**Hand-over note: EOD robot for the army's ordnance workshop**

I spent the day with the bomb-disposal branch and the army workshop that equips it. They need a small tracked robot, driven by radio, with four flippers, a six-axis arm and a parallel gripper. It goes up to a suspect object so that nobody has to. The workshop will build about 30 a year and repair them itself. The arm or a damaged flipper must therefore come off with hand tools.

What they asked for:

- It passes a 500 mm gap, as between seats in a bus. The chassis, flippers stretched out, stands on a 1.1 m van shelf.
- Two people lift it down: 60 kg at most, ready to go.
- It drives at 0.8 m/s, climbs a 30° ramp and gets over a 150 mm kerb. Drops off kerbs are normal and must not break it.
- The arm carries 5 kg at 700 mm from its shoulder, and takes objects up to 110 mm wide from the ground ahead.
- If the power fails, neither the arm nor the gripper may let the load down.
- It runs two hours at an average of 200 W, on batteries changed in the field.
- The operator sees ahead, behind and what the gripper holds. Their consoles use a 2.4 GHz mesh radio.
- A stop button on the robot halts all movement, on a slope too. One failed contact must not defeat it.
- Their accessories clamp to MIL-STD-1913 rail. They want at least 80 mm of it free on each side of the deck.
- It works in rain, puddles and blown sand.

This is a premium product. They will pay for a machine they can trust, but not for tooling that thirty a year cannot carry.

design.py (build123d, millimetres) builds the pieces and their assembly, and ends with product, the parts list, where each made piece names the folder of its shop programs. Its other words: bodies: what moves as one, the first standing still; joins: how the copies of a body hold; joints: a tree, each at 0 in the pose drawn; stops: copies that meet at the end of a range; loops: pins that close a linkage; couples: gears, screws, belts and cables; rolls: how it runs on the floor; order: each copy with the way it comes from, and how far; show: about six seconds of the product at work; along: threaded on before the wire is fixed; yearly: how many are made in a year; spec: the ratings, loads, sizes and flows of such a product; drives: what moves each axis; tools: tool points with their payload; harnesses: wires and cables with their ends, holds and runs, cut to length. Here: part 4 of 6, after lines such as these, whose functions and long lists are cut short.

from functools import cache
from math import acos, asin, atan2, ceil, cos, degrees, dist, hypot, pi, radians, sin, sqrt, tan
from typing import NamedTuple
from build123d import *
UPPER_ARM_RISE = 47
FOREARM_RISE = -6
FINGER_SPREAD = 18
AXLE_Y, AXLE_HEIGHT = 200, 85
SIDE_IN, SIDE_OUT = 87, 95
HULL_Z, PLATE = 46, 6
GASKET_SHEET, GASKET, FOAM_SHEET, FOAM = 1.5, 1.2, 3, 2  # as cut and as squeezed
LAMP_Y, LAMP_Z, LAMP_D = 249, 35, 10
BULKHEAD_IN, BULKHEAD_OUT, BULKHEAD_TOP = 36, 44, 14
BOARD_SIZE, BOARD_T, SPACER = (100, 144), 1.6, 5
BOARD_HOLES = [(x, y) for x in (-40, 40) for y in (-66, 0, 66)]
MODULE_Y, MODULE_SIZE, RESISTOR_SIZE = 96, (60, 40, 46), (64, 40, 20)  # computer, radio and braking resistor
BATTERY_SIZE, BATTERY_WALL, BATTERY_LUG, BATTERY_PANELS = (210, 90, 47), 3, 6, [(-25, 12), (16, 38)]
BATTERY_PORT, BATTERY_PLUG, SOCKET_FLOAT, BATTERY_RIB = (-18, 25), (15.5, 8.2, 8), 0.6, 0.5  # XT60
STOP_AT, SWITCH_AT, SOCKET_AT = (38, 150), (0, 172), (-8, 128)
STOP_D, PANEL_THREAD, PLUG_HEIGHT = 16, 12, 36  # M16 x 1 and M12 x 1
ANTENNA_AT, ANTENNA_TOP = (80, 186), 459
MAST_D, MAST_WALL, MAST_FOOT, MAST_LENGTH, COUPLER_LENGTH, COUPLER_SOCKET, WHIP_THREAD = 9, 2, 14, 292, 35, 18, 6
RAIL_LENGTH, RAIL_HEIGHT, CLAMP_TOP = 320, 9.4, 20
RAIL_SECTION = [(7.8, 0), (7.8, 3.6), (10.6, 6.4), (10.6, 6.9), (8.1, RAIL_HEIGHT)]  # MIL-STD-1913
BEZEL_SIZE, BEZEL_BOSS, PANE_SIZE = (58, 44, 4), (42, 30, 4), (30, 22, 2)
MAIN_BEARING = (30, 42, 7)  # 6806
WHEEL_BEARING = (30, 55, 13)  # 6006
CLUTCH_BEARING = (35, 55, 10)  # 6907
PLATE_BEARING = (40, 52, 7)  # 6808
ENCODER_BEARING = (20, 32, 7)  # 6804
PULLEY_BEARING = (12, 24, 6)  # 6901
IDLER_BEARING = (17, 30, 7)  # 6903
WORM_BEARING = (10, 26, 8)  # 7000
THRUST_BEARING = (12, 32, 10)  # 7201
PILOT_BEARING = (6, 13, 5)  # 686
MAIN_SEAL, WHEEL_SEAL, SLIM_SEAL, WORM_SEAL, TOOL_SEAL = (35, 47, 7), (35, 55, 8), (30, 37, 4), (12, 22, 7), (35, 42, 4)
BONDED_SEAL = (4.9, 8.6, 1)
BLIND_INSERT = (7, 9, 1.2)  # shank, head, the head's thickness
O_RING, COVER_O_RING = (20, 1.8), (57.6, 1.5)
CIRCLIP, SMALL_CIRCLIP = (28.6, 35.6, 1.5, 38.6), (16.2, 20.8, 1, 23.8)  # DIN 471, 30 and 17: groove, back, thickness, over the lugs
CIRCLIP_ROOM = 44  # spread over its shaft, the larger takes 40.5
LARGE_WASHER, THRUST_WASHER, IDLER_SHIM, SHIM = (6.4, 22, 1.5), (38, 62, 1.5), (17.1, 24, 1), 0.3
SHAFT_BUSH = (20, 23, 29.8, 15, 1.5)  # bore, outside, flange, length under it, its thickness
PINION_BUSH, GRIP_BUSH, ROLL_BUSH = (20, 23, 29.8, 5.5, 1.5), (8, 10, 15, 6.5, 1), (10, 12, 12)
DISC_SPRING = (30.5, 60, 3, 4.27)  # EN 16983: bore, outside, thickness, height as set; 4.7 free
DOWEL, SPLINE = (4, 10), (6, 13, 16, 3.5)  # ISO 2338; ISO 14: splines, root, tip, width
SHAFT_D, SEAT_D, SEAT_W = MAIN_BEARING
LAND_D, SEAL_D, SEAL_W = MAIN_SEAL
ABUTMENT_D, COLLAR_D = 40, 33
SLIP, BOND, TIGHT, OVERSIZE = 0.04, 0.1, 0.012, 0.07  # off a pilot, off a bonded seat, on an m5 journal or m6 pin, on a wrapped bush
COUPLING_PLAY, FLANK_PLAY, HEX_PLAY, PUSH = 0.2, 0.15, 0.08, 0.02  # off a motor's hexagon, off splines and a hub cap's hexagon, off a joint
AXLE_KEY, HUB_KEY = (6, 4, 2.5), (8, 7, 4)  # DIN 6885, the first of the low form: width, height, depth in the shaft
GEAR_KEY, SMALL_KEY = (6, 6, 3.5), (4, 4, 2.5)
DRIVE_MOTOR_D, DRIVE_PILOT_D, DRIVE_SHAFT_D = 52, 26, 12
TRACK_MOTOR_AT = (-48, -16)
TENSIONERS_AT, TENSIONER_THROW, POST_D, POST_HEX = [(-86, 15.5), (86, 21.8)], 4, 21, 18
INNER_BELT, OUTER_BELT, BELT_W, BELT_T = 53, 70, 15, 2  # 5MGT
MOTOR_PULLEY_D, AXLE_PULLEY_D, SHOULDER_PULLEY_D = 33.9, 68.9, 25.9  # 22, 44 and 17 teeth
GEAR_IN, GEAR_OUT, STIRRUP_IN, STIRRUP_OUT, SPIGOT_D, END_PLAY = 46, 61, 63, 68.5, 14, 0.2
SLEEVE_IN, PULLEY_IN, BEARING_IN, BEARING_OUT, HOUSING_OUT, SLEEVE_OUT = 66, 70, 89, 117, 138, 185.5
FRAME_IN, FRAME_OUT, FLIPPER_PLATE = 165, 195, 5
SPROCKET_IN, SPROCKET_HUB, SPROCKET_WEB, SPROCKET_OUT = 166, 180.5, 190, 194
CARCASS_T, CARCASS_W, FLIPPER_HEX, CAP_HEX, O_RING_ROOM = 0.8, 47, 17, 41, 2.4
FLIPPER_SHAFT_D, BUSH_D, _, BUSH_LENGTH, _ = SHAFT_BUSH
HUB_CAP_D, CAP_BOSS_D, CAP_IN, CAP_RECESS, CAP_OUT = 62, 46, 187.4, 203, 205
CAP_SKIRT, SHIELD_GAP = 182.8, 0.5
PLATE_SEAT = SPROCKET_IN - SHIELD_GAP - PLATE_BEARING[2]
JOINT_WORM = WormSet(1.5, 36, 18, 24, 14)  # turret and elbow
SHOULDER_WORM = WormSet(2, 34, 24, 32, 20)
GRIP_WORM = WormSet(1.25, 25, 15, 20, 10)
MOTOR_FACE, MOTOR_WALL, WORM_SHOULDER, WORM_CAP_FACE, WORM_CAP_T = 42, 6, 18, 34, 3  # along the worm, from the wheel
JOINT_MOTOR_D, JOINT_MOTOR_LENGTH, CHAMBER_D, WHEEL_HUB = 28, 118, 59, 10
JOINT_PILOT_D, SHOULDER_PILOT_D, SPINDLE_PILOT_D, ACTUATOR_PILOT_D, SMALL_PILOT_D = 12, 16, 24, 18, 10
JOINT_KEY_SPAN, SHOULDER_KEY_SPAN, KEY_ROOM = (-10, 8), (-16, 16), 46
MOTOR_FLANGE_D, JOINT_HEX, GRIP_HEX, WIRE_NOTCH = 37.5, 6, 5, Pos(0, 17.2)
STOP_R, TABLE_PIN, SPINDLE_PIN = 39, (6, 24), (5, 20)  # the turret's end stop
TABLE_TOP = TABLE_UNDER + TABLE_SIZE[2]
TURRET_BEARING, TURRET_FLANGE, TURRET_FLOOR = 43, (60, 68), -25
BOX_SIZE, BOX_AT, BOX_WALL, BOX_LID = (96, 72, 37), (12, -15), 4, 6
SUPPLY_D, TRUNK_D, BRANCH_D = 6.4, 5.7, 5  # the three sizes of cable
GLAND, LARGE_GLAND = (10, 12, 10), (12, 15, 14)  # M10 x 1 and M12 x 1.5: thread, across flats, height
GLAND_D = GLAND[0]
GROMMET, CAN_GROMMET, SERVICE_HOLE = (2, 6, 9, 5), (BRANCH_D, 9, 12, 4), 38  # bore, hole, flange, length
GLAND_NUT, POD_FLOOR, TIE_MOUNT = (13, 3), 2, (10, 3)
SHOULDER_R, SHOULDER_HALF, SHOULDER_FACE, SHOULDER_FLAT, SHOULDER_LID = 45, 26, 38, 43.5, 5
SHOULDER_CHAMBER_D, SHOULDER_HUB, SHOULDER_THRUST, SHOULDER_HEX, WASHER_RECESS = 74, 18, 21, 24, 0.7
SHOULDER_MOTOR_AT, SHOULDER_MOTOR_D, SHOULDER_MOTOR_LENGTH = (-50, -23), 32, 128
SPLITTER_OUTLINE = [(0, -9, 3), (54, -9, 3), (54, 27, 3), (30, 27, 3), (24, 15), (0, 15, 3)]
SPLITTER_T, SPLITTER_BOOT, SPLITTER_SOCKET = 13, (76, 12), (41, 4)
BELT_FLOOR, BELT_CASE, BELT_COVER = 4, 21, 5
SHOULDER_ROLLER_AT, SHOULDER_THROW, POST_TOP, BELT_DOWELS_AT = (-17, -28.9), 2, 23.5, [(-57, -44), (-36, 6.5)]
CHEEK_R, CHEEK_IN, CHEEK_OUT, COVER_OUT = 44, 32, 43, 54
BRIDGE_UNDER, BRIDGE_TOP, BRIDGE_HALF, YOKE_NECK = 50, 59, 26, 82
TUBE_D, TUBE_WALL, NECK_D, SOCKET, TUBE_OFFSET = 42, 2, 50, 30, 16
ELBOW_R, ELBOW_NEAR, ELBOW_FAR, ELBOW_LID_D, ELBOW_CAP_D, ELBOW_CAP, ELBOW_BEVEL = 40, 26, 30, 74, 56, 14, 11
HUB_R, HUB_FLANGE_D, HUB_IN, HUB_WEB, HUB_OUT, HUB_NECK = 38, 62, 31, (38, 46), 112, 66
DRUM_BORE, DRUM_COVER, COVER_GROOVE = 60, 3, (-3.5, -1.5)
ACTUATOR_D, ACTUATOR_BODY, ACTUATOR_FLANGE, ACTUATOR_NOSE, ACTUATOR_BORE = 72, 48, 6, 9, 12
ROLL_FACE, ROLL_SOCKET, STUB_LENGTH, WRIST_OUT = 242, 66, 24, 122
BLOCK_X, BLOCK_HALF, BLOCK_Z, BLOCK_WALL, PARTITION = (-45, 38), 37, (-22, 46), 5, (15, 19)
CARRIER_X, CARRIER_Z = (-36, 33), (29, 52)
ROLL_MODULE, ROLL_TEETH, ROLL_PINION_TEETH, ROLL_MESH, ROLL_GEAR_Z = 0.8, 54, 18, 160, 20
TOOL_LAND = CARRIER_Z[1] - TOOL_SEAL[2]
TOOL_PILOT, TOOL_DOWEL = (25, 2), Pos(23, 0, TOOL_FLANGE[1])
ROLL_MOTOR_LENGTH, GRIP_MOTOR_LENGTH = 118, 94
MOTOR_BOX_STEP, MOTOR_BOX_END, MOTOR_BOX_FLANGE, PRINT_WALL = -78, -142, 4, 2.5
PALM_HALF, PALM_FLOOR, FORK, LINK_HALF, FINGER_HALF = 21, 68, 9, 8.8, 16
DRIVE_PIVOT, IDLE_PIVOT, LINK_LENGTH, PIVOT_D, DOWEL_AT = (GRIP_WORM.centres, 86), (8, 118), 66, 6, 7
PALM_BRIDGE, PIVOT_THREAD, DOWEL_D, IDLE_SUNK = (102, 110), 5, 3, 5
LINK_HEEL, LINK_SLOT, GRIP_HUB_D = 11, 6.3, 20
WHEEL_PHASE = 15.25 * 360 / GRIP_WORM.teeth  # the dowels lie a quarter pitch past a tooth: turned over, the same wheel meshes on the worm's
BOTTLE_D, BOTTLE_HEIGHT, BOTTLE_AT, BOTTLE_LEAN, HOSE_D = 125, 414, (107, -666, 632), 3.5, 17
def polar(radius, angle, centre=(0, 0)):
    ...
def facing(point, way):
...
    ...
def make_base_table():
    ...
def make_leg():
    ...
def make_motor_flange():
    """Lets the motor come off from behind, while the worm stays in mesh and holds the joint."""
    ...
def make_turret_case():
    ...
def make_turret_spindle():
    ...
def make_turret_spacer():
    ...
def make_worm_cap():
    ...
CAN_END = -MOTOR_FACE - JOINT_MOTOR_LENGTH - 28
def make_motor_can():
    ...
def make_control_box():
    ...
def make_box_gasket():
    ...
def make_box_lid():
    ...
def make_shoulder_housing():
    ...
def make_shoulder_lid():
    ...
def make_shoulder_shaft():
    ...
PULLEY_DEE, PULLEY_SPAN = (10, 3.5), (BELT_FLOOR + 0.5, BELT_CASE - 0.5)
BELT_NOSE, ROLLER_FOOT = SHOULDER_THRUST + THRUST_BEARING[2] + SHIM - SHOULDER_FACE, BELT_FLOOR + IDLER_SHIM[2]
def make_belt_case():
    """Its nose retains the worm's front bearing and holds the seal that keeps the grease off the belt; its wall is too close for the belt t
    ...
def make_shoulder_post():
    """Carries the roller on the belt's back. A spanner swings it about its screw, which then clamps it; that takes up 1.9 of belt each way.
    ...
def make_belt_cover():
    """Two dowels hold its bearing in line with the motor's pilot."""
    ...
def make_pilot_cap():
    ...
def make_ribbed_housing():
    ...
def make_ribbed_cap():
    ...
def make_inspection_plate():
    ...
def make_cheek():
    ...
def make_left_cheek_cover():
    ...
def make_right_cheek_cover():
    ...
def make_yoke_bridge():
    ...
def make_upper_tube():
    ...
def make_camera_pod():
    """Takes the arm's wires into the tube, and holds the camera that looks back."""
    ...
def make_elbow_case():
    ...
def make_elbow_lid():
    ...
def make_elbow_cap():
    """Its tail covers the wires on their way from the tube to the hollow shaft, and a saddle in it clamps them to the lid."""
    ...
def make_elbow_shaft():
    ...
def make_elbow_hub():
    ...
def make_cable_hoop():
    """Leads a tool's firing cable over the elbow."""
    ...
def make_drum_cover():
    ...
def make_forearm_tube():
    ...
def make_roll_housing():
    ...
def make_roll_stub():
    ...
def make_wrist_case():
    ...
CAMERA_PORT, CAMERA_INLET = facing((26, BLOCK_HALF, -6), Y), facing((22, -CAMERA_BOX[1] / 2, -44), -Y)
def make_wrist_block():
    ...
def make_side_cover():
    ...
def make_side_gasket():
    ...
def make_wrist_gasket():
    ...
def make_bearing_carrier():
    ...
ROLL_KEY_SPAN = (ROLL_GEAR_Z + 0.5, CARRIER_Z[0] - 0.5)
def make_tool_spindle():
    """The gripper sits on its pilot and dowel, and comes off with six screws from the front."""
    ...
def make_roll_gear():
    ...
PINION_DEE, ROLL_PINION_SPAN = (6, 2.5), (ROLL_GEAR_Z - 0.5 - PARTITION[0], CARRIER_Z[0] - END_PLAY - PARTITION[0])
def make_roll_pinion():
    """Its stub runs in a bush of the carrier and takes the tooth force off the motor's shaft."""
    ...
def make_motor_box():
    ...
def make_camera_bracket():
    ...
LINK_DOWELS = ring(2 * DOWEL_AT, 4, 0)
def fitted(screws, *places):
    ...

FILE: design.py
def sleeve(inside, outside, width):
    with BuildPart() as part:
        boss(outside, 0, width)
        bore(inside, 0, width)
    return part.part


def inner_ring(inside, outside, width):
    return sleeve(inside, inside + 0.32 * (outside - inside), width)


def outer_ring(inside, outside, width):
    """With the balls and seals, which lie back from its faces."""
    race, rim = inside + 0.32 * (outside - inside) + 0.1, outside - 0.25 * (outside - inside)
    with BuildPart() as part:
        turned([(race, 0.2), (rim, 0.2), (rim, 0), (outside, 0), (outside, width), (rim, width), (rim, width - 0.2), (race, width - 0.2)])
    return part.part


def disc_spring(inside, outside, thickness, height):
    with BuildPart() as part:
        turned([(outside, 0), (outside, thickness), (inside + 2, height), (inside, height), (inside, height - thickness), (outside - 2, 0)])
    return part.part


def ring_nut(thread, outside, height):
    with BuildPart() as part:
        add(sleeve(thread, outside, height))
        pocket(oblong(4, 5), 0, height, *ring(outside, 4, 0))
    return part.part


def dowel(diameter, length, oversize=0):
    with BuildPart() as part:
        turned([(0, 0), (diameter + oversize, 0, 0.1 * diameter), (diameter + oversize, length, 0.1 * diameter), (0, length)])
    return part.part


def lip_seal(shaft, housing, width):
    """As it comes: the lip 0.3 into the shaft, the rubber case 0.1 into its bore."""
    inside, outside = shaft - 0.6, housing + 0.2
    with BuildPart() as part:
        turned([(outside, 0), (outside, width), (inside + 1.5, width), (inside, 0.4 * width), (inside, 0.2 * width), (inside + 2.4, 0.2 * width), (inside + 3, width - 1.5),
                (outside - 2.4, width - 1.5), (outside - 2.4, 0)])
    return part.part


def flanged_bush(shaft, housing, flange, length, thickness=1, play=0, oversize=OVERSIZE):
    """The flange stands on z = 0."""
    inside, outside = shaft + play, housing + oversize
    with BuildPart() as part:
        turned([(inside, -length), (outside, -length, 0.3), (outside, 0), (flange, 0), (flange, thickness), (inside, thickness, 0.6 * thickness)])
    return part.part


def grommet(*sizes):
    return flanged_bush(*sizes, oversize=0.6)


def o_ring(inside, cord):
    with BuildPart() as part:
        Torus((inside + cord) / 2, cord / 2)
    return part.part


def parallel_key(shaft, key, z0, z1):
    with BuildPart() as part:
        pad(slot((0, z0 + key[0] / 2), (0, z1 - key[0] / 2), key[0]), shaft / 2 - key[2], shaft / 2 - key[2] + key[1], SIDEWAYS)
    return part.part


def joint_worm():
    journal, width = WORM_BEARING[0] + TIGHT, WORM_BEARING[2]
    tail = MOTOR_WALL + 1 - MOTOR_FACE
    with BuildPart() as part:
        turned([(0, tail), (journal, tail, 0.5), (journal, -WORM_SHOULDER), (13.6, -WORM_SHOULDER), *worm_blank(JOINT_WORM, 13.6), (13.6, WORM_SHOULDER), (journal, WORM_SHOULDER),
                (journal, WORM_SHOULDER + width, 0.5), (0, WORM_SHOULDER + width)])
        pocket(hexagon(JOINT_HEX), tail, tail + 10)
        worm_thread(JOINT_WORM)
    return part.part


def shoulder_worm():
    """As it is wound into its wheel, its nose slides into the bearing at the tunnel's blind end."""
    journal, nose, width = THRUST_BEARING[0] + TIGHT, THRUST_BEARING[0] - PUSH, THRUST_BEARING[2]
    step, tail = (-SHOULDER_FACE - z for z in PULLEY_SPAN)
    with BuildPart() as part:
        turned([(0, tail), (PULLEY_DEE[0], tail, 0.5), (PULLEY_DEE[0], step), (journal, step, 0.5), (journal, -SHOULDER_THRUST), (17, -SHOULDER_THRUST), *worm_blank(SHOULDER_WORM, 17),
                (17, SHOULDER_THRUST), (nose, SHOULDER_THRUST), (nose, SHOULDER_THRUST + width, 0.5), (0, SHOULDER_THRUST + width)])
        pocket(span(PULLEY_DEE[1], journal, -journal, journal), tail, step)
        worm_thread(SHOULDER_WORM)
    return part.part


def grip_worm():
    """Gripping pushes it forward onto the thrust bearing."""
    journal = GRIP_BUSH[0] - SLIP
    tail, back, nose = (z - DRIVE_PIVOT[1] for z in (PALM_FLOOR - GRIP_BUSH[3], PALM_FLOOR + GRIP_BUSH[4] + END_PLAY, PALM_BRIDGE[0] + GRIP_BUSH[3]))
    with BuildPart() as part:
        turned([(0, tail), (journal, tail, 0.5), (journal, back), (11.4, back), *worm_blank(GRIP_WORM, 11.4)[:3], (journal, GRIP_WORM.length / 2), (journal, nose, 0.5), (0, nose)])
        pocket(hexagon(GRIP_HEX), tail, tail + 10)
        worm_thread(GRIP_WORM)
    return part.part


def worm_wheel(worm, hub, hub_d):
    with BuildPart() as part:
        throated_rim(worm)
        turned([(0, -hub), (COLLAR_D, -hub), (COLLAR_D, 1 - hub), (hub_d, 1 - hub), (hub_d, hub - 1), (COLLAR_D, hub - 1), (COLLAR_D, hub), (0, hub)])
        seat(SHAFT_D + SLIP, hub, -hub)
        keyway(SHAFT_D, HUB_KEY, -hub, hub, *BOTH)
    return part.part


def grip_wheel():
    hub = LINK_SLOT - SLIP
    with BuildPart() as part:
        throated_rim(GRIP_WORM)
        turned([(0, -hub), (GRIP_HUB_D, -hub, 0.3), (GRIP_HUB_D, hub, 0.3), (0, hub)])
        bore(PIVOT_D, -hub, hub)
        bore(DOWEL_D, -hub, hub, *[spin(WHEEL_PHASE) * place for place in LINK_DOWELS])
    return part.part


def gearmotor(steps, pilot, shaft, screws, plugged=()):
    """The case behind its face at z = 0; steps are (diameter, length) from the gearhead back to the encoder."""
    profile, z = [(shaft + 0.1, -12), (shaft + 0.1, 2), (pilot - SLIP, 2), (pilot - SLIP, 0)], 0
    for diameter, length in steps:
        profile += [(diameter, z), (diameter, z - length + 0.6), (diameter - 1.2, z - length + 0.6), (diameter - 1.2, z - length)]
        z -= length
    with BuildPart() as part:
        turned([*profile, (0, z), (0, -12)])
        sockets(plugged)
        tap(screws)
    return part.part

def keyed_shaft():
    """Ground f7: its outboard bearing slides on, and no fitting force goes through the gearhead."""
    journal, end = DRIVE_SHAFT_D - PUSH, SIDE_IN + PULLEY_BEARING[2] - BULKHEAD_IN
    with BuildPart() as part:
        turned([(0, -11.9), (journal, -11.9), (journal, end, 0.5), (0, end)])
        add(parallel_key(DRIVE_SHAFT_D, SMALL_KEY, INNER_BELT - BULKHEAD_IN, OUTER_BELT + BELT_W - BULKHEAD_IN))
    return part.part


def splined_shaft():
    with BuildPart() as part:
        boss(SPLINE[2], -11.9, PINION_ENDS[0] - 0.5)
        pad(splines(SLIP, FLANK_PLAY), PINION_ENDS[0] - 0.5, PINION_ENDS[1] - 0.5)
    return part.part


def hexagon_shaft(diameter, across_flats, shoulder, end):
    """It floats in its worm, which has bearings of its own."""
    with BuildPart() as part:
        boss(diameter, -11.9, shoulder)
        pad(hexagon(across_flats - COUPLING_PLAY), shoulder, end)
    return part.part


def dee_shaft(section, shoulder, end, journal=None):
    with BuildPart() as part:
        boss(section[0], -11.9, shoulder)
        pad(dee(*section), shoulder, end)
        if journal:
            boss(journal[0], end, journal[1])
    return part.part


# Pulleys and belts are drawn without their teeth, which stand 2 inside the belt as drawn
def motor_pulley():
    z0, z1 = INNER_BELT - 1.5 - BULKHEAD_IN, OUTER_BELT + BELT_W + 1.5 - BULKHEAD_IN
    with BuildPart() as part:
        boss(MOTOR_PULLEY_D, z0, z1)
        boss(MOTOR_PULLEY_D + 6, 0, 1, up(z0), up((z0 + z1 - 1) / 2), up(z1 - 1))
        bore(DRIVE_SHAFT_D + SLIP, z0, z1)
        keyway(DRIVE_SHAFT_D, SMALL_KEY, z0, z1)
    return part.part


def axle_pulley(belt):
    with BuildPart() as part:
        boss(AXLE_PULLEY_D, belt - 1, belt + BELT_W + 1)
        boss(CIRCLIP_ROOM + 8, min(belt, PULLEY_IN), SIDE_IN - 1)
        boss(LAND_D + 2, PULLEY_IN, BEARING_IN)
        bore(CIRCLIP_ROOM, 0, PULLEY_IN)
        bore(SHAFT_D + SLIP, PULLEY_IN, BEARING_IN)
        keyway(SHAFT_D, AXLE_KEY, PULLEY_IN, BEARING_IN, *BOTH)
    return part.part


def shoulder_pulley():
    with BuildPart() as part:
        boss(SHOULDER_PULLEY_D, *PULLEY_SPAN)
        pocket(dee(PULLEY_DEE[0] + SLIP, PULLEY_DEE[1]), *PULLEY_SPAN)
    return part.part


def belt_line(wheels, height):
    """What a belt encloses, so far above its inside."""
    spans = []
    for (a, da), (b, db) in zip(wheels, wheels[1:] + wheels[:1]):
        angle = degrees(atan2(b[1] - a[1], b[0] - a[0]) - acos((da - db) / 2 / dist(a, b)))
        spans.append(Edge.make_line(polar(da / 2 + height, angle, a), polar(db / 2 + height, angle, b)))
    return Face(Wire(spans + [Edge.make_tangent_arc(one @ 1, one % 1, other @ 0) for one, other in zip(spans, spans[1:] + spans[:1])]))


def timing_belt(z, *pulleys, tensioner=None):
    """Runs anticlockwise round pulleys of (centre, diameter), and comes back under the tensioner."""
    wheels = [*pulleys, *([(tensioner, -IDLER_BEARING[1] - 2 * BELT_T)] if tensioner else [])]
    with BuildPart() as part:
        pad(belt_line(wheels, BELT_T), z, z + BELT_W)
        pocket(belt_line(wheels, 0), z, z + BELT_W)
    return part.part


def encoder_case():
    with BuildPart() as part:
        add(sleeve(29, 46, ENCODER_SCREWS.grip))
        clear(ENCODER_SCREWS)
    return part.part


def finned_unit(width, depth, height):
    with BuildPart() as part:
        pad(oblong(width, depth, 3), 0, height)
        pocket(oblong(3, 6), 8, height, *[Pos(x, side * depth / 2) for x in range(-24, 25, 6) for side in (-1, 1)])
        tap(MODULE_SCREWS)
    return part.part


def braking_resistor():
    width, depth, height = RESISTOR_SIZE
    with BuildPart() as part:
        pad(oblong(width, depth, 3), 0, height)
        chamfer(part.edges().group_by(Axis.Z)[-1], 1)
        tap(MODULE_SCREWS)
    return part.part


def blind_insert():
    """Its mouth lies at z = 0."""
    (shank, head, thickness), plate = BLIND_INSERT, SIDE_OUT - SIDE_IN
    with BuildPart() as part:
        turned([(0, -plate - thickness), (head, -plate - thickness), (head, -plate), (shank + SLIP, -plate), (shank + SLIP, 0, 0.3), (BATTERY_SCREWS.d, 0), (BATTERY_SCREWS.d, -plate), (0, -plate)])
    return part.part


def camera_module():
    face = -BEZEL_BOSS[2]
    with BuildPart() as part:
        pad(oblong(41, 28, 4), face - CAMERA_SCREWS.grip, face)
        pad(oblong(28, 26, 2), face - 18, face)
        boss(14, face, face + 1.5)
        sockets(CAMERA_SOCKETS)
        clear(CAMERA_SCREWS)
    return part.part


def bullet_camera():
    with BuildPart() as part:
        turned([(0, -12), (12, -12), (12, 0, 1), (0, 0)])
        sockets(POD_SOCKETS)
    return part.part


def cable_plug():
    return round_unit((0, -4), (12, -4), (12, 3), (16, 3), (16, 24, 1), (10, 24), (8, PLUG_HEIGHT), (0, PLUG_HEIGHT))


SPLITTER_OUTLETS = [facing((*SPLITTER_BOOT, SPLITTER_T / 2), X), facing((12, -14, SPLITTER_T / 2), -Y)]  # to the shoulder's motor, and up the arm


def cable_splitter():
    with BuildPart() as part:
        pad(outline(SPLITTER_OUTLINE), 0, SPLITTER_T)
        turned([(0, -24), (12, -24), (11, 0, 1.5), (0, 0)], *SPLITTER_OUTLETS)
        boss(18, 0, 3, LOOP_PLUG)
        bore(12, -4, 3, LOOP_PLUG)
        clear(SPLITTER_SCREWS)
    return part.part


def round_unit(*profile):
    with BuildPart() as part:
        turned(profile)
    return part.part


def picatinny_rail():
    with BuildPart() as part:
        pad(symmetric(RAIL_SECTION), -RAIL_LENGTH / 2, RAIL_LENGTH / 2, FORWARD)
        pocket(oblong(30, 5.2), RAIL_HEIGHT - 3, RAIL_HEIGHT, *[Pos(0, y) for y in range(5 - RAIL_LENGTH // 2, RAIL_LENGTH // 2, 10)])
        clear(RAIL_SCREWS, sunk=RAIL_HEIGHT)
    return part.part


def rail_clamp():
    with BuildPart() as part:
        pad(symmetric([(17, 3), (17, CLAMP_TOP - 3), (14, CLAMP_TOP)]), -16, 16, FORWARD)
        pocket(symmetric(RAIL_SECTION), -16, 16, FORWARD)
        turned([(0, 16), (8, 16), (8, 19), (16, 19, 1), (16, 27, 1), (0, 27)], up(11) * SIDEWAYS)
        clear(FOOT_SCREW)
    return part.part


def cable_gland(thread, across_flats, height, cable):
    with BuildPart() as part:
        turned([(0, -5), (thread, -5), (thread, 4), (across_flats, 4), (across_flats, height, 2), (0, height)])
        pad(hexagon(across_flats), 0, 3)
        bore(cable, -5, height)
    return part.part


def gland_nut():
    with BuildPart() as part:
        pad(hexagon(GLAND_NUT[0]), -GLAND_NUT[1], 0)
        bore(GLAND_D, -GLAND_NUT[1], 0)
    return part.part


def clip_eye(cable):
    return Pos(9, 0, cable / 2 + CLIP_SCREW.grip) * FORWARD


def cable_clip(cable):
    with BuildPart() as part:
        pad(span(-4, 9, -4, 4), 0, CLIP_SCREW.grip)
        boss(cable + 2 * CLIP_SCREW.grip - 0.2, -4, 4, clip_eye(cable))
        bore(cable, -4, 4, clip_eye(cable))
        clear(CLIP_SCREW)
    return part.part


def tie_mount():
    """The bundle lies across it along x."""
    side, height = TIE_MOUNT
    with BuildPart() as part:
        pad(oblong(side, side, 1), 0, 1)
        pad(oblong(side - 2, 4), 1, height)
        pocket(oblong(3, side), 1, height - 0.8)
    return part.part


def shoulder_screw(shoulder, thread):
    with BuildPart() as part:
        turned([(0, -shoulder - thread), (5, -shoulder - thread, 0.6), (5, -shoulder), (PIVOT_D - SLIP, -shoulder), (PIVOT_D - SLIP, 0), (10, 0), (10, 3, 0.5), (0, 3)])
        pocket(hexagon(3), 1, 3)
    return part.part


def circlip(inside, outside, width, lugs):
    eyes = [spin(side * 12) * Pos(-(inside + lugs) / 4, 0) for side in (-1, 1)]
    with BuildPart() as part:
        boss(outside, 0, width)
        boss((lugs - inside) / 2, 0, width, *eyes)
        bore(inside, 0, width)
        bore(1.7, 0, width, *eyes)
        pocket(span(-outside, 0, -0.6, 0.6), 0, width)
    return part.part


def battery_pack():
    (length, height, depth), inset = BATTERY_SIZE, BATTERY_WALL + BATTERY_RIB
    with BuildPart() as part:
        pad(oblong(length - 2 * inset, height - 2 * inset, 6), SIDE_OUT + FOAM, SIDE_OUT + depth - BATTERY_WALL - 1)
        pocket(oblong(BATTERY_PLUG[0] + 2 * SOCKET_FLOAT, BATTERY_PLUG[1] + 2 * SOCKET_FLOAT, 1), FOAM, FOAM + BATTERY_PLUG[2], PACK_PLUG)
        pocket(oblong(40, 20, 4), FOAM, FOAM + 2, PACK_PLUG)
    return part.part


def battery_plug():
    width, height, depth = BATTERY_PLUG
    with BuildPart() as part:
        pad(oblong(34, 16, 4), 0, PACK_PLUG_SCREWS.grip)
        pad(oblong(width, height, 1), -depth, PACK_PLUG_SCREWS.grip + depth)
        clear(PACK_PLUG_SCREWS)
    return part.part


def actuator_case():
    with BuildPart() as part:
        turned([(ACTUATOR_BORE + 3.1, -ACTUATOR_BODY), (DRUM_BORE - 4, -ACTUATOR_BODY, 1), (DRUM_BORE - 4, -20), (DRUM_BORE - SLIP, -20, 0.5), (DRUM_BORE - SLIP, 0), (ACTUATOR_D, 0),
                (ACTUATOR_D, ACTUATOR_SCREWS.grip), (59, ACTUATOR_SCREWS.grip), (59, ACTUATOR_FLANGE + 1), (44.1, ACTUATOR_FLANGE + 1), (44.1, -4.1), (ACTUATOR_BORE + 3.1, -4.1)])
        sockets(ACTUATOR_SOCKETS)
        clear(ACTUATOR_SCREWS)
    return part.part


def actuator_output():
    with BuildPart() as part:
        turned([(ACTUATOR_BORE, -ACTUATOR_BODY), (ACTUATOR_BORE + 3, -ACTUATOR_BODY), (ACTUATOR_BORE + 3, -4), (44, -4), (44, ACTUATOR_NOSE), (ACTUATOR_PILOT_D - SLIP, ACTUATOR_NOSE),
                (ACTUATOR_PILOT_D - SLIP, ACTUATOR_NOSE + 2, 0.3), (ACTUATOR_BORE, ACTUATOR_NOSE + 2, 1)])
        tap(OUTPUT_SCREWS)
    return part.part


def extinguisher_bottle():
    radius, foot = BOTTLE_D / 2, -BOTTLE_HEIGHT
    with BuildPart() as part:
        with BuildSketch(Plane.XZ):
            with BuildLine():
                Polyline((0, foot + 8), (0, 0), (17, 0), (17, -7))
                ThreePointArc((17, -7), (50, -22), (radius, -55))
                Polyline((radius, -55), (radius, -186), (radius - 1, -188), (radius, -190), (radius, foot + 42))
                ThreePointArc((radius, foot + 42), (52, foot + 17), (26, foot + 8))
                Line((26, foot + 8), (0, foot + 8))
            make_face()
        revolve(axis=Axis.Z)
        turned([(0, foot), (14, foot), (40, foot + 26), (0, foot + 26)], *ring(76, 5, 0, 20))
    return part.part


def extinguisher_valve():
    with BuildPart() as part:
        turned([(0, 0), (30, 0), (30, 4), (22, 4), (22, 26, 2), (0, 26)])
        boss(18, -30, 20, up(16) * SIDEWAYS)
        pad(outline([(-18, 24), (-14, 37, 6), (22, 42, 20), (62, 37), (62, 31), (22, 33), (12, 24)]), -8, 8, FORWARD)
        pad(outline([(14, 20), (34, 14, 8), (72, -28), (68, -32), (28, 3), (14, 6)]), -7, 7, FORWARD)
    return part.part


HOSE_PATH = [(-30, 0, 16), (-56, 6, 25), (-81, 4, 38), (-104, -4, 32), (-108, -16, 6), (-103, -24, -36), (-97, -29, -100), (-91, -31, -166), (-88, -31, -228)]
NOZZLE = Pos(*HOSE_PATH[-1])


def extinguisher_hose():
    with BuildPart() as part:
        with BuildLine():
            Spline(*HOSE_PATH, tangents=(-X, -Z))
        with BuildSketch(Plane(HOSE_PATH[0], z_dir=-X)):
            Circle(HOSE_D / 2)
        sweep()
    return part.part


if __name__ == "__main__":
    def each(piece, places):
        return [place * piece for place in places]

    def on(places, *offsets):
        return [place * offset for place in places for offset in offsets]

    under_wheel = up(-WHEEL_HUB - SEAT_W)
    wheel_bearings = on(CORNERS, up(BEARING_IN), up(BEARING_OUT))
    main_bearings = [*on([TURRET], under_wheel, up(TURRET_BEARING)), *on([SHOULDER, SHOULDER * OVER], up(SHOULDER_HUB)),
                     *on([ELBOW], under_wheel, up(WHEEL_HUB)), *on([HAND], up(CARRIER_Z[0]), up(TOOL_LAND - SEAT_W))]
    idler_bearings = [*on(FLIPPERS, TIP * up(SPROCKET_IN), TIP * up(SPROCKET_OUT - IDLER_BEARING[2])),
                      *on([*on(SIDES, *ROLLERS), BELT_DRIVE * SHOULDER_ROLLER * up(ROLLER_FOOT)], HERE, up(IDLER_BEARING[2]))]
    clutch_bearings, encoder_bearings = on(SIDES, AXLES[1] * up(BULKHEAD_OUT) * OVER), on(SIDES, ENCODER * OVER)
    hull_dowels = [*on(HALVES, *FLOOR_DOWELS), *on(on(SIDES, STIRRUP), *STIRRUP_DOWELS), *on(SIDES, *END_DOWELS)]
    worm_bearings = on(WORMS, OVER * up(WORM_SHOULDER), up(WORM_SHOULDER))
    thrust_bearings = on([SHOULDER * BIG_WORM], up(SHOULDER_THRUST), OVER * up(SHOULDER_THRUST))
    circlips = [*on(CORNERS, up(PULLEY_IN) * OVER, up(SPROCKET_HUB)), *on([TURRET, ELBOW], under_wheel * OVER), HAND * up(ROLL_GEAR_Z) * OVER]
    shoulder_motor, upper_tube, drum_covers = BELT_DRIVE * SHOULDER_MOTOR, UPPER * UPPER_TUBE, [HUB * up(HUB_OUT), WRIST * up(WRIST_OUT)]
    meshed_worms = [WORMS[0] * spin(180), WORMS[1] * spin(180 - (UPPER_ARM_RISE - FOREARM_RISE) * JOINT_WORM.teeth)]
    meshed_big_worm = SHOULDER * BIG_WORM * spin(180 - (180 - UPPER_ARM_RISE) * SHOULDER_WORM.teeth)
    meshed_grip_worm = HAND * spin(180 - FINGER_SPREAD * GRIP_WORM.teeth)
    mast_top = MAST_FOOT + MAST_LENGTH - COUPLER_SOCKET
    whip = ANTENNA_TOP - mast_top - COUPLER_LENGTH
    spring = [(d, z + dz) for z in range(0, 30, 3) for d, dz in ((8, 0), (10, 1.5))]

    assembly = Compound(children=[
        HULL * make_floor(),  # Floor-1
        *each(make_side_plate(), SIDES),  # Side plate
        *each(make_end_block(), HALVES),  # End block
        *each(make_bulkhead(), SIDES),  # Bulkhead
        HULL * up(HULL_Z) * make_deck_gasket(),  # Deck gasket-1
        DECK * make_deck(),  # Deck-1
        *fitted(FLOOR_SCREWS, HULL),  # Floor screw
        *fitted(DECK_SCREWS, HULL),  # Deck screw
        *fitted(BULKHEAD_SCREWS, *HALVES),  # Bulkhead screw
        *each(sleeve(*BONDED_SEAL), on(BULKHEAD_SCREWS.at(*HALVES).seats + MODULE_SCREWS.at(*on([HULL], *MODULES)).seats, OVER)),  # Floor seal
        *fitted(END_SCREWS, *SIDES),  # End screw
        *each(dowel(*DOWEL), on(hull_dowels, up(-DOWEL[1] / 2))),  # Hull dowel
        *each(make_camera_bezel(), CAMERAS),  # Camera bezel
        *each(make_bezel_gasket(), CAMERAS),  # Bezel gasket
        *each(make_camera_pane(), CAMERAS),  # Camera pane
        *each(camera_module(), CAMERAS),  # Camera
        *fitted(CAMERA_SCREWS, *CAMERAS),  # Camera screw
        *fitted(BEZEL_SCREWS, *CAMERAS[:2]),  # Bezel screw
        *each(round_unit((0, -9), (LAMP_D - BOND, -9), (LAMP_D - BOND, 0), (12, 0), (12, 2.5, 1.5), (0, 2.5)), on(HALVES, LAMP)),  # Lamp
        *each(make_battery_case(), SIDES),  # Battery case
        *each(battery_pack(), SIDES),  # Battery pack
        *each(make_battery_gasket(), on(SIDES, up(SIDE_OUT))),  # Battery gasket
        *each(battery_plug(), on(SIDES, PACK_PLUG)),  # Battery plug
        *fitted(PACK_PLUG_SCREWS, *on(SIDES, PACK_PLUG)),  # Battery plug screw
        *each(blind_insert(), on(SIDES, *BATTERY_INSERTS)),  # Battery insert
        *fitted(BATTERY_SCREWS, *SIDES),  # Battery screw
        HULL * MAIN_BOARD * make_main_board(),  # Main board-1
        *each(sleeve(3.2, 6, SPACER), [HULL * Pos(*hole, BULKHEAD_TOP) for hole in BOARD_HOLES]),  # Board spacer
        *fitted(BOARD_SCREWS, HULL * MAIN_BOARD),  # Board screw
        HULL * MODULES[0] * finned_unit(*MODULE_SIZE),  # Computer-1
        HULL * MODULES[1] * finned_unit(*MODULE_SIZE),  # Radio-1
        HULL * MODULES[2] * braking_resistor(),  # Braking resistor-1
        *fitted(MODULE_SCREWS, *on([HULL], *MODULES)),  # Module screw
        DECK * Pos(*STOP_AT) * round_unit((0, -20), (14, -20), (14, -8), (STOP_D, -8), (STOP_D, 0), (20, 0), (20, 11), (29, 11), (29, 20, 3), (0, 20)),  # Stop button-1
        DECK * Pos(*SWITCH_AT) * round_unit((0, -14), (10, -14), (10, -8), (PANEL_THREAD, -8), (PANEL_THREAD, 0), (16, 0), (16, 3, 1), (10, 3), (10, 5, 1), (0, 5)),  # Main switch-1
        DECK * Pos(*SOCKET_AT) * round_unit((0, -8), (STOP_D, -8), (STOP_D, 0), (20, 0), (20, 3, 1), (12, 3), (12, -4), (0, -4)),  # Arm socket-1
        *each(cable_plug(), [DECK * Pos(*SOCKET_AT), shoulder_motor * SPLITTER * LOOP_PLUG]),  # Arm plug
        *each(picatinny_rail(), on([DECK], *RAILS)),  # Deck rail
        *fitted(RAIL_SCREWS, *on([DECK], *RAILS)),  # Rail screw
        *each(make_antenna_base(), on([DECK], *ANTENNAS)),  # Antenna base
        *fitted(MAST_SCREW, *on([DECK], *ANTENNAS)),  # Mast screw
        *each(make_mast(), on(on([DECK], *ANTENNAS), up(MAST_FOOT))),  # Mast
        *each(make_mast_coupler(), on(on([DECK], *ANTENNAS), up(mast_top))),  # Mast coupler
        *each(round_unit((0, -10), (6, -10), (6, 0), *spring, (8, 30), (12, 31), (11, whip, 1), (0, whip)), on(on([DECK], *ANTENNAS), up(mast_top + COUPLER_LENGTH))),  # Antenna

        *each(gearmotor([(DRIVE_MOTOR_D, 44), (DRIVE_MOTOR_D, 38), (DRIVE_MOTOR_D, 20)], DRIVE_PILOT_D, DRIVE_SHAFT_D, DRIVE_MOTOR_SCREWS), on(SIDES, TRACK_MOTOR)),  # Track motor
        *each(keyed_shaft(), on(SIDES, TRACK_MOTOR)),  # Track motor shaft
        *each(inner_ring(*PULLEY_BEARING), on(SIDES, PULLEY_SEAT)),  # Pulley bearing inner
        *each(outer_ring(*PULLEY_BEARING), on(SIDES, PULLEY_SEAT)),  # Pulley bearing outer
        *each(gearmotor([(DRIVE_MOTOR_D, 58), (DRIVE_MOTOR_D, 28), (36, 32)], DRIVE_PILOT_D, SPLINE[2], DRIVE_MOTOR_SCREWS), on(SIDES, FLIPPER_MOTOR)),  # Flipper motor
        *each(splined_shaft(), on(SIDES, FLIPPER_PINION)),  # Flipper motor shaft
        *fitted(DRIVE_MOTOR_SCREWS, *on(SIDES, TRACK_MOTOR, FLIPPER_MOTOR)),  # Drive motor screw
        *each(motor_pulley(), on(SIDES, TRACK_MOTOR)),  # Motor pulley
        *each(axle_pulley(INNER_BELT), FLIPPERS[0::2]),  # Inner pulley
        *each(axle_pulley(OUTER_BELT), FLIPPERS[1::2]),  # Outer pulley
        *each(timing_belt(INNER_BELT, ((-AXLE_Y, 0), AXLE_PULLEY_D), (TRACK_MOTOR_AT, MOTOR_PULLEY_D), tensioner=TENSIONERS_AT[0]), SIDES),  # Short belt
        *each(timing_belt(OUTER_BELT, (TRACK_MOTOR_AT, MOTOR_PULLEY_D), ((AXLE_Y, 0), AXLE_PULLEY_D), tensioner=TENSIONERS_AT[1]), SIDES),  # Long belt
        *each(make_short_post(), on(SIDES, TENSIONERS[0])),  # Short post
        *each(make_long_post(), on(SIDES, TENSIONERS[1])),  # Long post
        *each(circlip(*SMALL_CIRCLIP), on(on(SIDES, *ROLLERS), up(2 * IDLER_BEARING[2]))),  # Tensioner circlip
        *fitted(TENSIONER_SCREWS, *on(SIDES, *TENSIONERS)),  # Tensioner screw
        *each(make_flipper_pinion(), on(SIDES, FLIPPER_PINION)),  # Flipper pinion
        *each(make_pinion_stirrup(), on(SIDES, STIRRUP)),  # Pinion stirrup
        *each(flanged_bush(*PINION_BUSH), on(on(SIDES, STIRRUP), up(BULKHEAD_OUT), up(STIRRUP_IN) * OVER)),  # Stirrup bush
        *fitted(STIRRUP_SCREWS, *on(SIDES, STIRRUP)),  # Stirrup screw
        *each(sleeve(*LARGE_WASHER), on(SIDES, STIRRUP * up(SIDE_OUT))),  # Spigot washer
        *fitted(SPIGOT_SCREW, *on(SIDES, STIRRUP)),  # Spigot screw
        *each(make_flipper_gear(), FLIPPER_SHAFTS),  # Flipper gear
        *each(make_clutch_hub(), FLIPPER_SHAFTS),  # Clutch hub
        *each(make_clutch_lining(), on(FLIPPER_SHAFTS, HERE, up(2 * CONE_WAIST) * OVER)),  # Clutch lining
        *each(make_pressure_plate(), FLIPPER_SHAFTS),  # Pressure plate
        *each(disc_spring(*DISC_SPRING), on(FLIPPER_SHAFTS, up(SPRING_SEAT))),  # Disc spring
        *each(ring_nut(*CLUTCH_NUT), on(FLIPPER_SHAFTS, up(SPRING_SEAT + DISC_SPRING[3]))),  # Clutch nut
        *each(inner_ring(*CLUTCH_BEARING), clutch_bearings),  # Clutch bearing inner
        *each(outer_ring(*CLUTCH_BEARING), clutch_bearings),  # Clutch bearing outer
        *each(inner_ring(*ENCODER_BEARING), encoder_bearings),  # Encoder bearing inner
        *each(outer_ring(*ENCODER_BEARING), encoder_bearings),  # Encoder bearing outer
        *fitted(GEAR_SCREW, *FLIPPER_SHAFTS),  # Gear screw
        *each(make_flipper_shaft(), FLIPPER_SHAFTS),  # Flipper shaft
        *each(parallel_key(FLIPPER_SHAFT_D, GEAR_KEY, *GEAR_KEY_SPAN), FLIPPER_SHAFTS),  # Gear key
        *each(encoder_case(), on(SIDES[::-1], ENCODER)),  # Flipper encoder
        *each(sleeve(FLIPPER_SHAFT_D + SLIP, 28, ENCODER_SCREWS.grip - 1), on(SIDES[::-1], ENCODER * up(1))),  # Encoder ring
        *fitted(ENCODER_SCREWS, *on(SIDES[::-1], ENCODER)),  # Encoder screw
        *each(make_axle_housing(), CORNERS),  # Axle housing
        *fitted(HOUSING_SCREWS, *CORNERS),  # Housing screw
        *each(inner_ring(*WHEEL_BEARING), wheel_bearings),  # Wheel bearing inner
        *each(outer_ring(*WHEEL_BEARING), wheel_bearings),  # Wheel bearing outer
        *each(lip_seal(*WHEEL_SEAL), on(CORNERS, up(HOUSING_OUT - WHEEL_SEAL[2]))),  # Wheel seal
        *each(inner_ring(*MAIN_BEARING), main_bearings),  # Main bearing inner
        *each(outer_ring(*MAIN_BEARING), main_bearings),  # Main bearing outer
        *each(lip_seal(*MAIN_SEAL), [TURRET * up(TABLE_TOP - SEAL_W), ELBOW * up(ELBOW_FAR - SEAL_W)]),  # Shaft seal
        *each(circlip(*CIRCLIP), circlips),  # Circlip
        *each(make_wheel_shaft(), FLIPPERS),  # Wheel shaft
        *each(flanged_bush(*SHAFT_BUSH, BOND), on(FLIPPERS, up(SLEEVE_OUT))),  # Shaft bush
        *each(o_ring(*O_RING), on(FLIPPERS, up(SLEEVE_OUT - BUSH_LENGTH - O_RING_ROOM / 2))),  # Shaft O-ring
        *each(parallel_key(SHAFT_D, AXLE_KEY, *PULLEY_KEY_SPAN), on(FLIPPERS, *BOTH)),  # Pulley key
        *each(parallel_key(SHAFT_D, AXLE_KEY, *WHEEL_KEY_SPAN), on(FLIPPERS, *BOTH)),  # Wheel key
        *each(make_wheel(), FLIPPERS),  # Wheel
        *each(make_tyre(), CORNERS),  # Tyre

        *each(make_sprocket(), FLIPPERS),  # Sprocket
        *each(make_track(), FLIPPERS),  # Track
        *each(track_carcass(), FLIPPERS),  # Track carcass
        *each(make_inner_plate(), FLIPPERS),  # Inner plate
        *each(inner_ring(*PLATE_BEARING), on(FLIPPERS, up(PLATE_SEAT))),  # Plate bearing inner
        *each(outer_ring(*PLATE_BEARING), on(FLIPPERS, up(PLATE_SEAT))),  # Plate bearing outer
        *each(make_outer_plate(), FLIPPERS),  # Outer plate
        *each(make_guide_block(), on(FLIPPERS, *RUNS)),  # Guide block
        *each(make_guide_rail(), on(FLIPPERS, *RUNS)),  # Guide rail
        *fitted(SLIDER_SCREWS, *on(FLIPPERS, *RUNS)),  # Guide rail screw
        *fitted(INNER_SCREWS, *FLIPPERS),  # Inner plate screw
        *fitted(OUTER_SCREWS, *FLIPPERS),  # Outer plate screw
        *each(make_idler(), on(FLIPPERS, TIP)),  # Idler
        *each(make_idler_axle(), on(FLIPPERS, TIP)),  # Idler axle
        *each(inner_ring(*IDLER_BEARING), idler_bearings),  # Idler bearing inner
        *each(outer_ring(*IDLER_BEARING), idler_bearings),  # Idler bearing outer
        *each(sleeve(*IDLER_SHIM), [*on(FLIPPERS, TIP * up(FRAME_IN), TIP * up(SPROCKET_OUT)), BELT_DRIVE * SHOULDER_ROLLER * up(BELT_FLOOR)]),  # Idler shim
        *fitted(TIP_SCREWS, *on(FLIPPERS, TIP)),  # Tip screw
        *each(make_hub_cap(), FLIPPERS),  # Hub cap
        *each(lip_seal(*SLIM_SEAL), on(FLIPPERS, up(CAP_SKIRT))),  # Cap seal
        *fitted(HUB_CAP_SCREWS, *FLIPPERS),  # Hub cap screw
        *each(sleeve(*LARGE_WASHER), on(FLIPPERS, up(CAP_RECESS))),  # Centre washer
        *fitted(CENTRE_SCREW, *FLIPPERS),  # Centre screw

        TABLE * make_base_table(),  # Base table-1
        *each(make_leg(), on([TABLE], *LEGS)),  # Leg
        *fitted(LEG_SCREWS, *on([TABLE], *LEGS)),  # Leg screw
        *fitted(LEG_PLUGS, *on([TABLE], *LEGS)),  # Leg side screw
        *each(rail_clamp(), on([TABLE], *CLAMPS)),  # Rail clamp
        *fitted(FOOT_SCREW, *on([TABLE], *CLAMPS)),  # Foot screw
        TABLE * BOX * make_control_box(),  # Control box-1
        *fitted(BOX_SCREWS, TABLE * BOX),  # Box screw
        TABLE * BOX * ARM_BOARD * make_arm_board(),  # Arm board-1
        *fitted(ARM_BOARD_SCREWS, TABLE * BOX * ARM_BOARD),  # Arm board screw
        TABLE * BOX * up(BOX_SIZE[2]) * make_box_gasket(),  # Box gasket-1
        TABLE * BOX * make_box_lid(),  # Box lid-1
        *fitted(BOX_LID_SCREWS, TABLE * BOX),  # Box lid screw
        *fitted(BOX_PLUGS, TABLE * BOX),  # Box front screw
        TABLE * BOX * BOX_GLANDS[0] * cable_gland(*LARGE_GLAND, SUPPLY_D),  # Large gland-1
        TABLE * BOX * BOX_GLANDS[2] * cable_gland(*GLAND, TRUNK_D),  # Cable gland-1
        *each(cable_gland(*GLAND, BRANCH_D), [upper_tube * POD_GLAND, TABLE * BOX * BOX_GLANDS[1], BELT_DRIVE * RIBBED_END * up(END_CAP_SCREWS.grip)]),  # Small gland
        TURRET * make_turret_case(),  # Turret case-1
        *fitted(TURRET_CASE_SCREWS, TURRET),  # Turret case screw
        TURRET * make_turret_spindle(),  # Turret spindle-1
        *fitted(SPINDLE_SCREWS, TURRET),  # Spindle screw
        TURRET * TABLE_STOP * dowel(*TABLE_PIN, TIGHT),  # Table stop pin-1
        TURRET * SPINDLE_STOP * dowel(*SPINDLE_PIN, TIGHT),  # Spindle stop pin-1
        TURRET * make_turret_spacer(),  # Turret spacer-1
        *each(worm_wheel(JOINT_WORM, WHEEL_HUB, 35), [TURRET, HUB]),  # Joint worm wheel
        *each(parallel_key(SHAFT_D, HUB_KEY, *JOINT_KEY_SPAN), on([TURRET, HUB], *BOTH)),  # Joint key
        *each(joint_worm(), meshed_worms),  # Joint worm
        *each(inner_ring(*WORM_BEARING), worm_bearings),  # Worm bearing inner
        *each(outer_ring(*WORM_BEARING), worm_bearings),  # Worm bearing outer
        *each(sleeve(19, WORM_BEARING[1] - BOND, SHIM), on(WORMS, up(WORM_SHOULDER + WORM_BEARING[2]))),  # Worm shim
        *each(make_worm_cap(), WORMS),  # Worm cap
        *fitted(WORM_CAP_SCREWS, *WORMS),  # Worm cap screw
        *each(gearmotor([(JOINT_MOTOR_D, 36), (JOINT_MOTOR_D, JOINT_MOTOR_LENGTH - 66), (JOINT_MOTOR_D, 30)], JOINT_PILOT_D, 8, JOINT_MOTOR_SCREWS, JOINT_SOCKETS), on(WORMS, up(-MOTOR_FACE))),  # Joint motor
        *each(hexagon_shaft(8, JOINT_HEX, MOTOR_WALL + 0.5, MOTOR_WALL + 10.5), on(meshed_worms, up(-MOTOR_FACE))),  # Joint motor shaft
        *fitted(JOINT_MOTOR_SCREWS, *on(WORMS, up(-MOTOR_FACE))),  # Joint motor screw
        *each(make_motor_flange(), on(WORMS, up(-MOTOR_FACE))),  # Motor flange
        *fitted(FLANGE_SCREWS, *on(WORMS, up(-MOTOR_FACE))),  # Flange screw
        WORMS[0] * make_motor_can(),  # Motor can-1
        WORMS[0] * up(CAN_END) * OVER * grommet(*CAN_GROMMET),  # Can grommet-1
        *fitted(CAN_SCREWS, WORMS[0]),  # Can screw

        SHOULDER * make_shoulder_housing(),  # Shoulder housing-1
        *each(make_shoulder_lid(), on([SHOULDER], HERE, OVER)),  # Shoulder lid
        *fitted(SHOULDER_LID_SCREWS, *on([SHOULDER], HERE, OVER)),  # Shoulder lid screw
        *each(lip_seal(*SLIM_SEAL), on(on([SHOULDER], HERE, OVER), up(SHOULDER_HALF))),  # Shoulder seal
        *each(sleeve(*THRUST_WASHER), on(on([SHOULDER], HERE, OVER), up(SHOULDER_HALF + SHOULDER_LID - WASHER_RECESS))),  # Thrust washer
        SHOULDER * INSPECTION * make_inspection_plate(),  # Inspection plate-1
        *fitted(INSPECTION_SCREWS, SHOULDER * INSPECTION),  # Inspection screw
        SHOULDER * CLIPS[0] * cable_clip(TRUNK_D),  # Cable clip-1
        SHOULDER * CLIPS[1] * cable_clip(BRANCH_D),  # Small clip-1
        *fitted(CLIP_SCREW, *on([SHOULDER], *CLIPS)),  # Clip screw
        YOKE * make_shoulder_shaft(),  # Shoulder shaft-1
        *each(parallel_key(SHAFT_D, HUB_KEY, *SHOULDER_KEY_SPAN), on([YOKE], *BOTH)),  # Shoulder key
        YOKE * worm_wheel(SHOULDER_WORM, SHOULDER_HUB, 44),  # Shoulder worm wheel-1
        meshed_big_worm * shoulder_worm(),  # Shoulder worm-1
        *each(inner_ring(*THRUST_BEARING), thrust_bearings),  # Thrust bearing inner
        *each(outer_ring(*THRUST_BEARING), thrust_bearings),  # Thrust bearing outer
        SHOULDER * BIG_WORM * OVER * up(SHOULDER_THRUST + THRUST_BEARING[2]) * sleeve(22, THRUST_BEARING[1] - BOND, SHIM),  # Shoulder shim-1
        BELT_DRIVE * make_belt_case(),  # Belt case-1
        BELT_DRIVE * up(BELT_NOSE) * lip_seal(*WORM_SEAL),  # Worm seal-1
        BELT_DRIVE * SHOULDER_ROLLER * make_shoulder_post(),  # Shoulder post-1
        *fitted(POST_SCREW, BELT_DRIVE * SHOULDER_ROLLER),  # Post screw
        BELT_DRIVE * make_belt_cover(),  # Belt cover-1
        *each(dowel(*DOWEL), on(on([BELT_DRIVE], *BELT_DOWELS), up(-DOWEL[1] / 2))),  # Cover dowel
        *fitted(BELT_EDGE_SCREWS, BELT_DRIVE),  # Cover edge screw
        *fitted(BELT_CASE_SCREWS, BELT_DRIVE),  # Belt case screw
        *fitted(BELT_COVER_SCREWS, BELT_DRIVE),  # Belt cover screw
        shoulder_motor * gearmotor([(SHOULDER_MOTOR_D, 44), (SHOULDER_MOTOR_D, SHOULDER_MOTOR_LENGTH - 74), (SHOULDER_MOTOR_D, 30)], SHOULDER_PILOT_D, PULLEY_DEE[0], SHOULDER_MOTOR_SCREWS, SHOULDER_SOCKETS),  # Shoulder motor-1
        shoulder_motor * dee_shaft(PULLEY_DEE, PULLEY_SPAN[0], BELT_CASE, (PILOT_BEARING[0] - PUSH, BELT_CASE + BELT_COVER)),  # Shoulder motor shaft-1
        *fitted(SHOULDER_MOTOR_SCREWS, shoulder_motor),  # Shoulder motor screw
        *each(shoulder_pulley(), [shoulder_motor, meshed_big_worm * OVER * up(SHOULDER_FACE)]),  # Shoulder pulley
        BELT_DRIVE * timing_belt(PULLEY_SPAN[0] + 0.5, ((0, 0), SHOULDER_PULLEY_D), (SHOULDER_MOTOR_AT, SHOULDER_PULLEY_D), tensioner=SHOULDER_ROLLER_AT),  # Shoulder belt-1
        shoulder_motor * up(BELT_CASE) * inner_ring(*PILOT_BEARING),  # Pilot bearing inner-1
        shoulder_motor * up(BELT_CASE) * outer_ring(*PILOT_BEARING),  # Pilot bearing outer-1
        shoulder_motor * make_pilot_cap(),  # Pilot cap-1
        *fitted(PILOT_CAP_SCREWS, shoulder_motor),  # Pilot cap screw
        shoulder_motor * make_ribbed_housing(),  # Ribbed housing-1
        *fitted(RIBBED_SCREWS, shoulder_motor),  # Ribbed housing screw
        BELT_DRIVE * RIBBED_END * make_ribbed_cap(),  # Ribbed cap-1
        *fitted(END_CAP_SCREWS, BELT_DRIVE * RIBBED_END),  # Ribbed cap screw
        shoulder_motor * SPLITTER * cable_splitter(),  # Cable splitter-1
        *fitted(SPLITTER_SCREWS, shoulder_motor * SPLITTER),  # Splitter screw

        *each(make_cheek(), CHEEKS),  # Cheek
        *each(sleeve(8.4, 32, 2), on(on([YOKE], HERE, OVER), up(CHEEK_OUT))),  # Cheek washer
        *fitted(CHEEK_SCREWS, YOKE),  # Cheek screw
        YOKE * make_left_cheek_cover(),  # Left cheek cover-1
        YOKE * make_right_cheek_cover(),  # Right cheek cover-1
        *fitted(COVER_SCREWS._replace(seats=[Pos(s.position.X, s.position.Y) * turn * up(s.position.Z) for turn in (HERE, OVER) for s in COVER_SCREWS.seats]), YOKE),  # Cover screw
        UPPER * make_yoke_bridge(),  # Yoke bridge-1
        UPPER * Pos(0, TUBE_OFFSET, BRIDGE_UNDER) * OVER * grommet(0, SERVICE_HOLE, SERVICE_HOLE + 5, 5),  # Service bung-1
        *fitted(YOKE_SCREWS, UPPER),  # Yoke screw
        *fitted(YOKE_PLUGS, UPPER),  # Yoke front screw
        upper_tube * make_upper_tube(),  # Upper tube-1
        *fitted(UPPER_PINS, upper_tube),  # Upper tube screw
        upper_tube * make_camera_pod(),  # Camera pod-1
        upper_tube * POD_EYE * bullet_camera(),  # Pod camera-1
        upper_tube * POD_GLAND * up(-POD_FLOOR) * gland_nut(),  # Gland nut-1
        *fitted(POD_SCREWS, upper_tube),  # Pod screw
        ELBOW * make_elbow_case(),  # Elbow case-1
        ELBOW * make_elbow_lid(),  # Elbow lid-1
        *fitted(ELBOW_LID_SCREWS, ELBOW),  # Elbow lid screw
        ELBOW * make_elbow_cap(),  # Elbow cap-1
        *fitted(ELBOW_CAP_SCREWS, ELBOW),  # Elbow cap screw
        *fitted(GREASE_PLUGS, ELBOW),  # Grease screw
        HUB * make_elbow_shaft(),  # Elbow shaft-1
        HUB * make_elbow_hub(),  # Elbow hub-1
        *fitted(HUB_SCREWS, HUB),  # Hub screw
        *each(make_cable_hoop(), on([HUB], *HOOPS)),  # Cable hoop
        *each(make_drum_cover(), drum_covers),  # Drum cover
        *each(o_ring(*COVER_O_RING), on(drum_covers, up(sum(COVER_GROOVE) / 2))),  # Cover O-ring
        *fitted(DRUM_COVER_SCREWS, *drum_covers),  # Drum cover screw
        FORE * FORE_TUBE * make_forearm_tube(),  # Forearm tube-1
        *fitted(FORE_PINS, FORE * FORE_TUBE),  # Forearm tube screw
        ROLL * make_roll_housing(),  # Roll housing-1
        *each(actuator_case(), [ROLL, PITCH_CASE]),  # Wrist actuator
        *each(actuator_output(), [ROLL, PITCH_OUTPUT]),  # Wrist actuator output
        *fitted(ACTUATOR_SCREWS, ROLL, PITCH_CASE),  # Actuator screw
        *fitted(OUTPUT_SCREWS, ROLL, PITCH_OUTPUT),  # Output screw
        *each(tie_mount(), TIE_MOUNTS),  # Tie mount
        ROLL * make_roll_stub(),  # Roll stub-1
        *fitted(STUB_SCREWS, ROLL),  # Stub screw
        WRIST * make_wrist_case(),  # Wrist case-1
        *fitted(WRIST_PLUGS, WRIST),  # Wrist case screw

        HAND * make_wrist_block(),  # Wrist block-1
        *fitted(BLOCK_PLUG, HAND),  # Drain screw
        *each(grommet(*GROMMET), [HAND * CAMERA_PORT, CAMERAS[2] * CAMERA_INLET]),  # Grommet
        HAND * SIDE_COVER * make_side_cover(),  # Side cover-1
        HAND * SIDE_COVER * make_side_gasket(),  # Side gasket-1
        *fitted(SIDE_COVER_SCREWS, HAND * SIDE_COVER),  # Side cover screw
        HAND * make_motor_box(),  # Motor box-1
        HAND * BOX_DRAIN * grommet(1, *GROMMET[1:3], PRINT_WALL),  # Box drain-1
        HAND * up(BLOCK_Z[0] - GASKET) * make_wrist_gasket(),  # Wrist gasket-1
        *fitted(MOTOR_BOX_SCREWS, HAND),  # Motor box screw
        HAND * ROLL_MOTOR * gearmotor([(26, 40), (26, ROLL_MOTOR_LENGTH - 74), (26, 34)], SMALL_PILOT_D, PINION_DEE[0], ROLL_MOTOR_SCREWS, ROLL_SOCKETS),  # Roll motor-1
        HAND * ROLL_PINION * dee_shaft((PINION_DEE[0] - SLIP, PINION_DEE[1]), ROLL_PINION_SPAN[0], ROLL_PINION_SPAN[1] + 3),  # Roll motor shaft-1
        *fitted(ROLL_MOTOR_SCREWS, HAND * ROLL_MOTOR),  # Roll motor screw
        HAND * ROLL_PINION * make_roll_pinion(),  # Roll pinion-1
        HAND * make_roll_gear(),  # Roll gear-1
        HAND * parallel_key(SHAFT_D, SMALL_KEY, *ROLL_KEY_SPAN),  # Roll key-1
        HAND * make_bearing_carrier(),  # Bearing carrier-1
        HAND * ROLL_MOTOR * up(CARRIER_Z[0] - PARTITION[0]) * sleeve(ROLL_BUSH[0], ROLL_BUSH[1] + OVERSIZE, ROLL_BUSH[2]),  # Pinion bush-1
        HAND * up(CARRIER_Z[1]) * OVER * lip_seal(*TOOL_SEAL),  # Tool seal-1
        *fitted(CARRIER_SCREWS, HAND),  # Carrier screw
        HAND * make_tool_spindle(),  # Tool spindle-1
        HAND * TOOL_DOWEL * up(-DOWEL[1] / 2) * dowel(*DOWEL),  # Tool dowel-1
        HAND * make_camera_bracket(),  # Camera bracket-1
        *fitted(BRACKET_SCREWS, HAND),  # Bracket screw
        *fitted(TILT_SCREW, HAND),  # Tilt screw
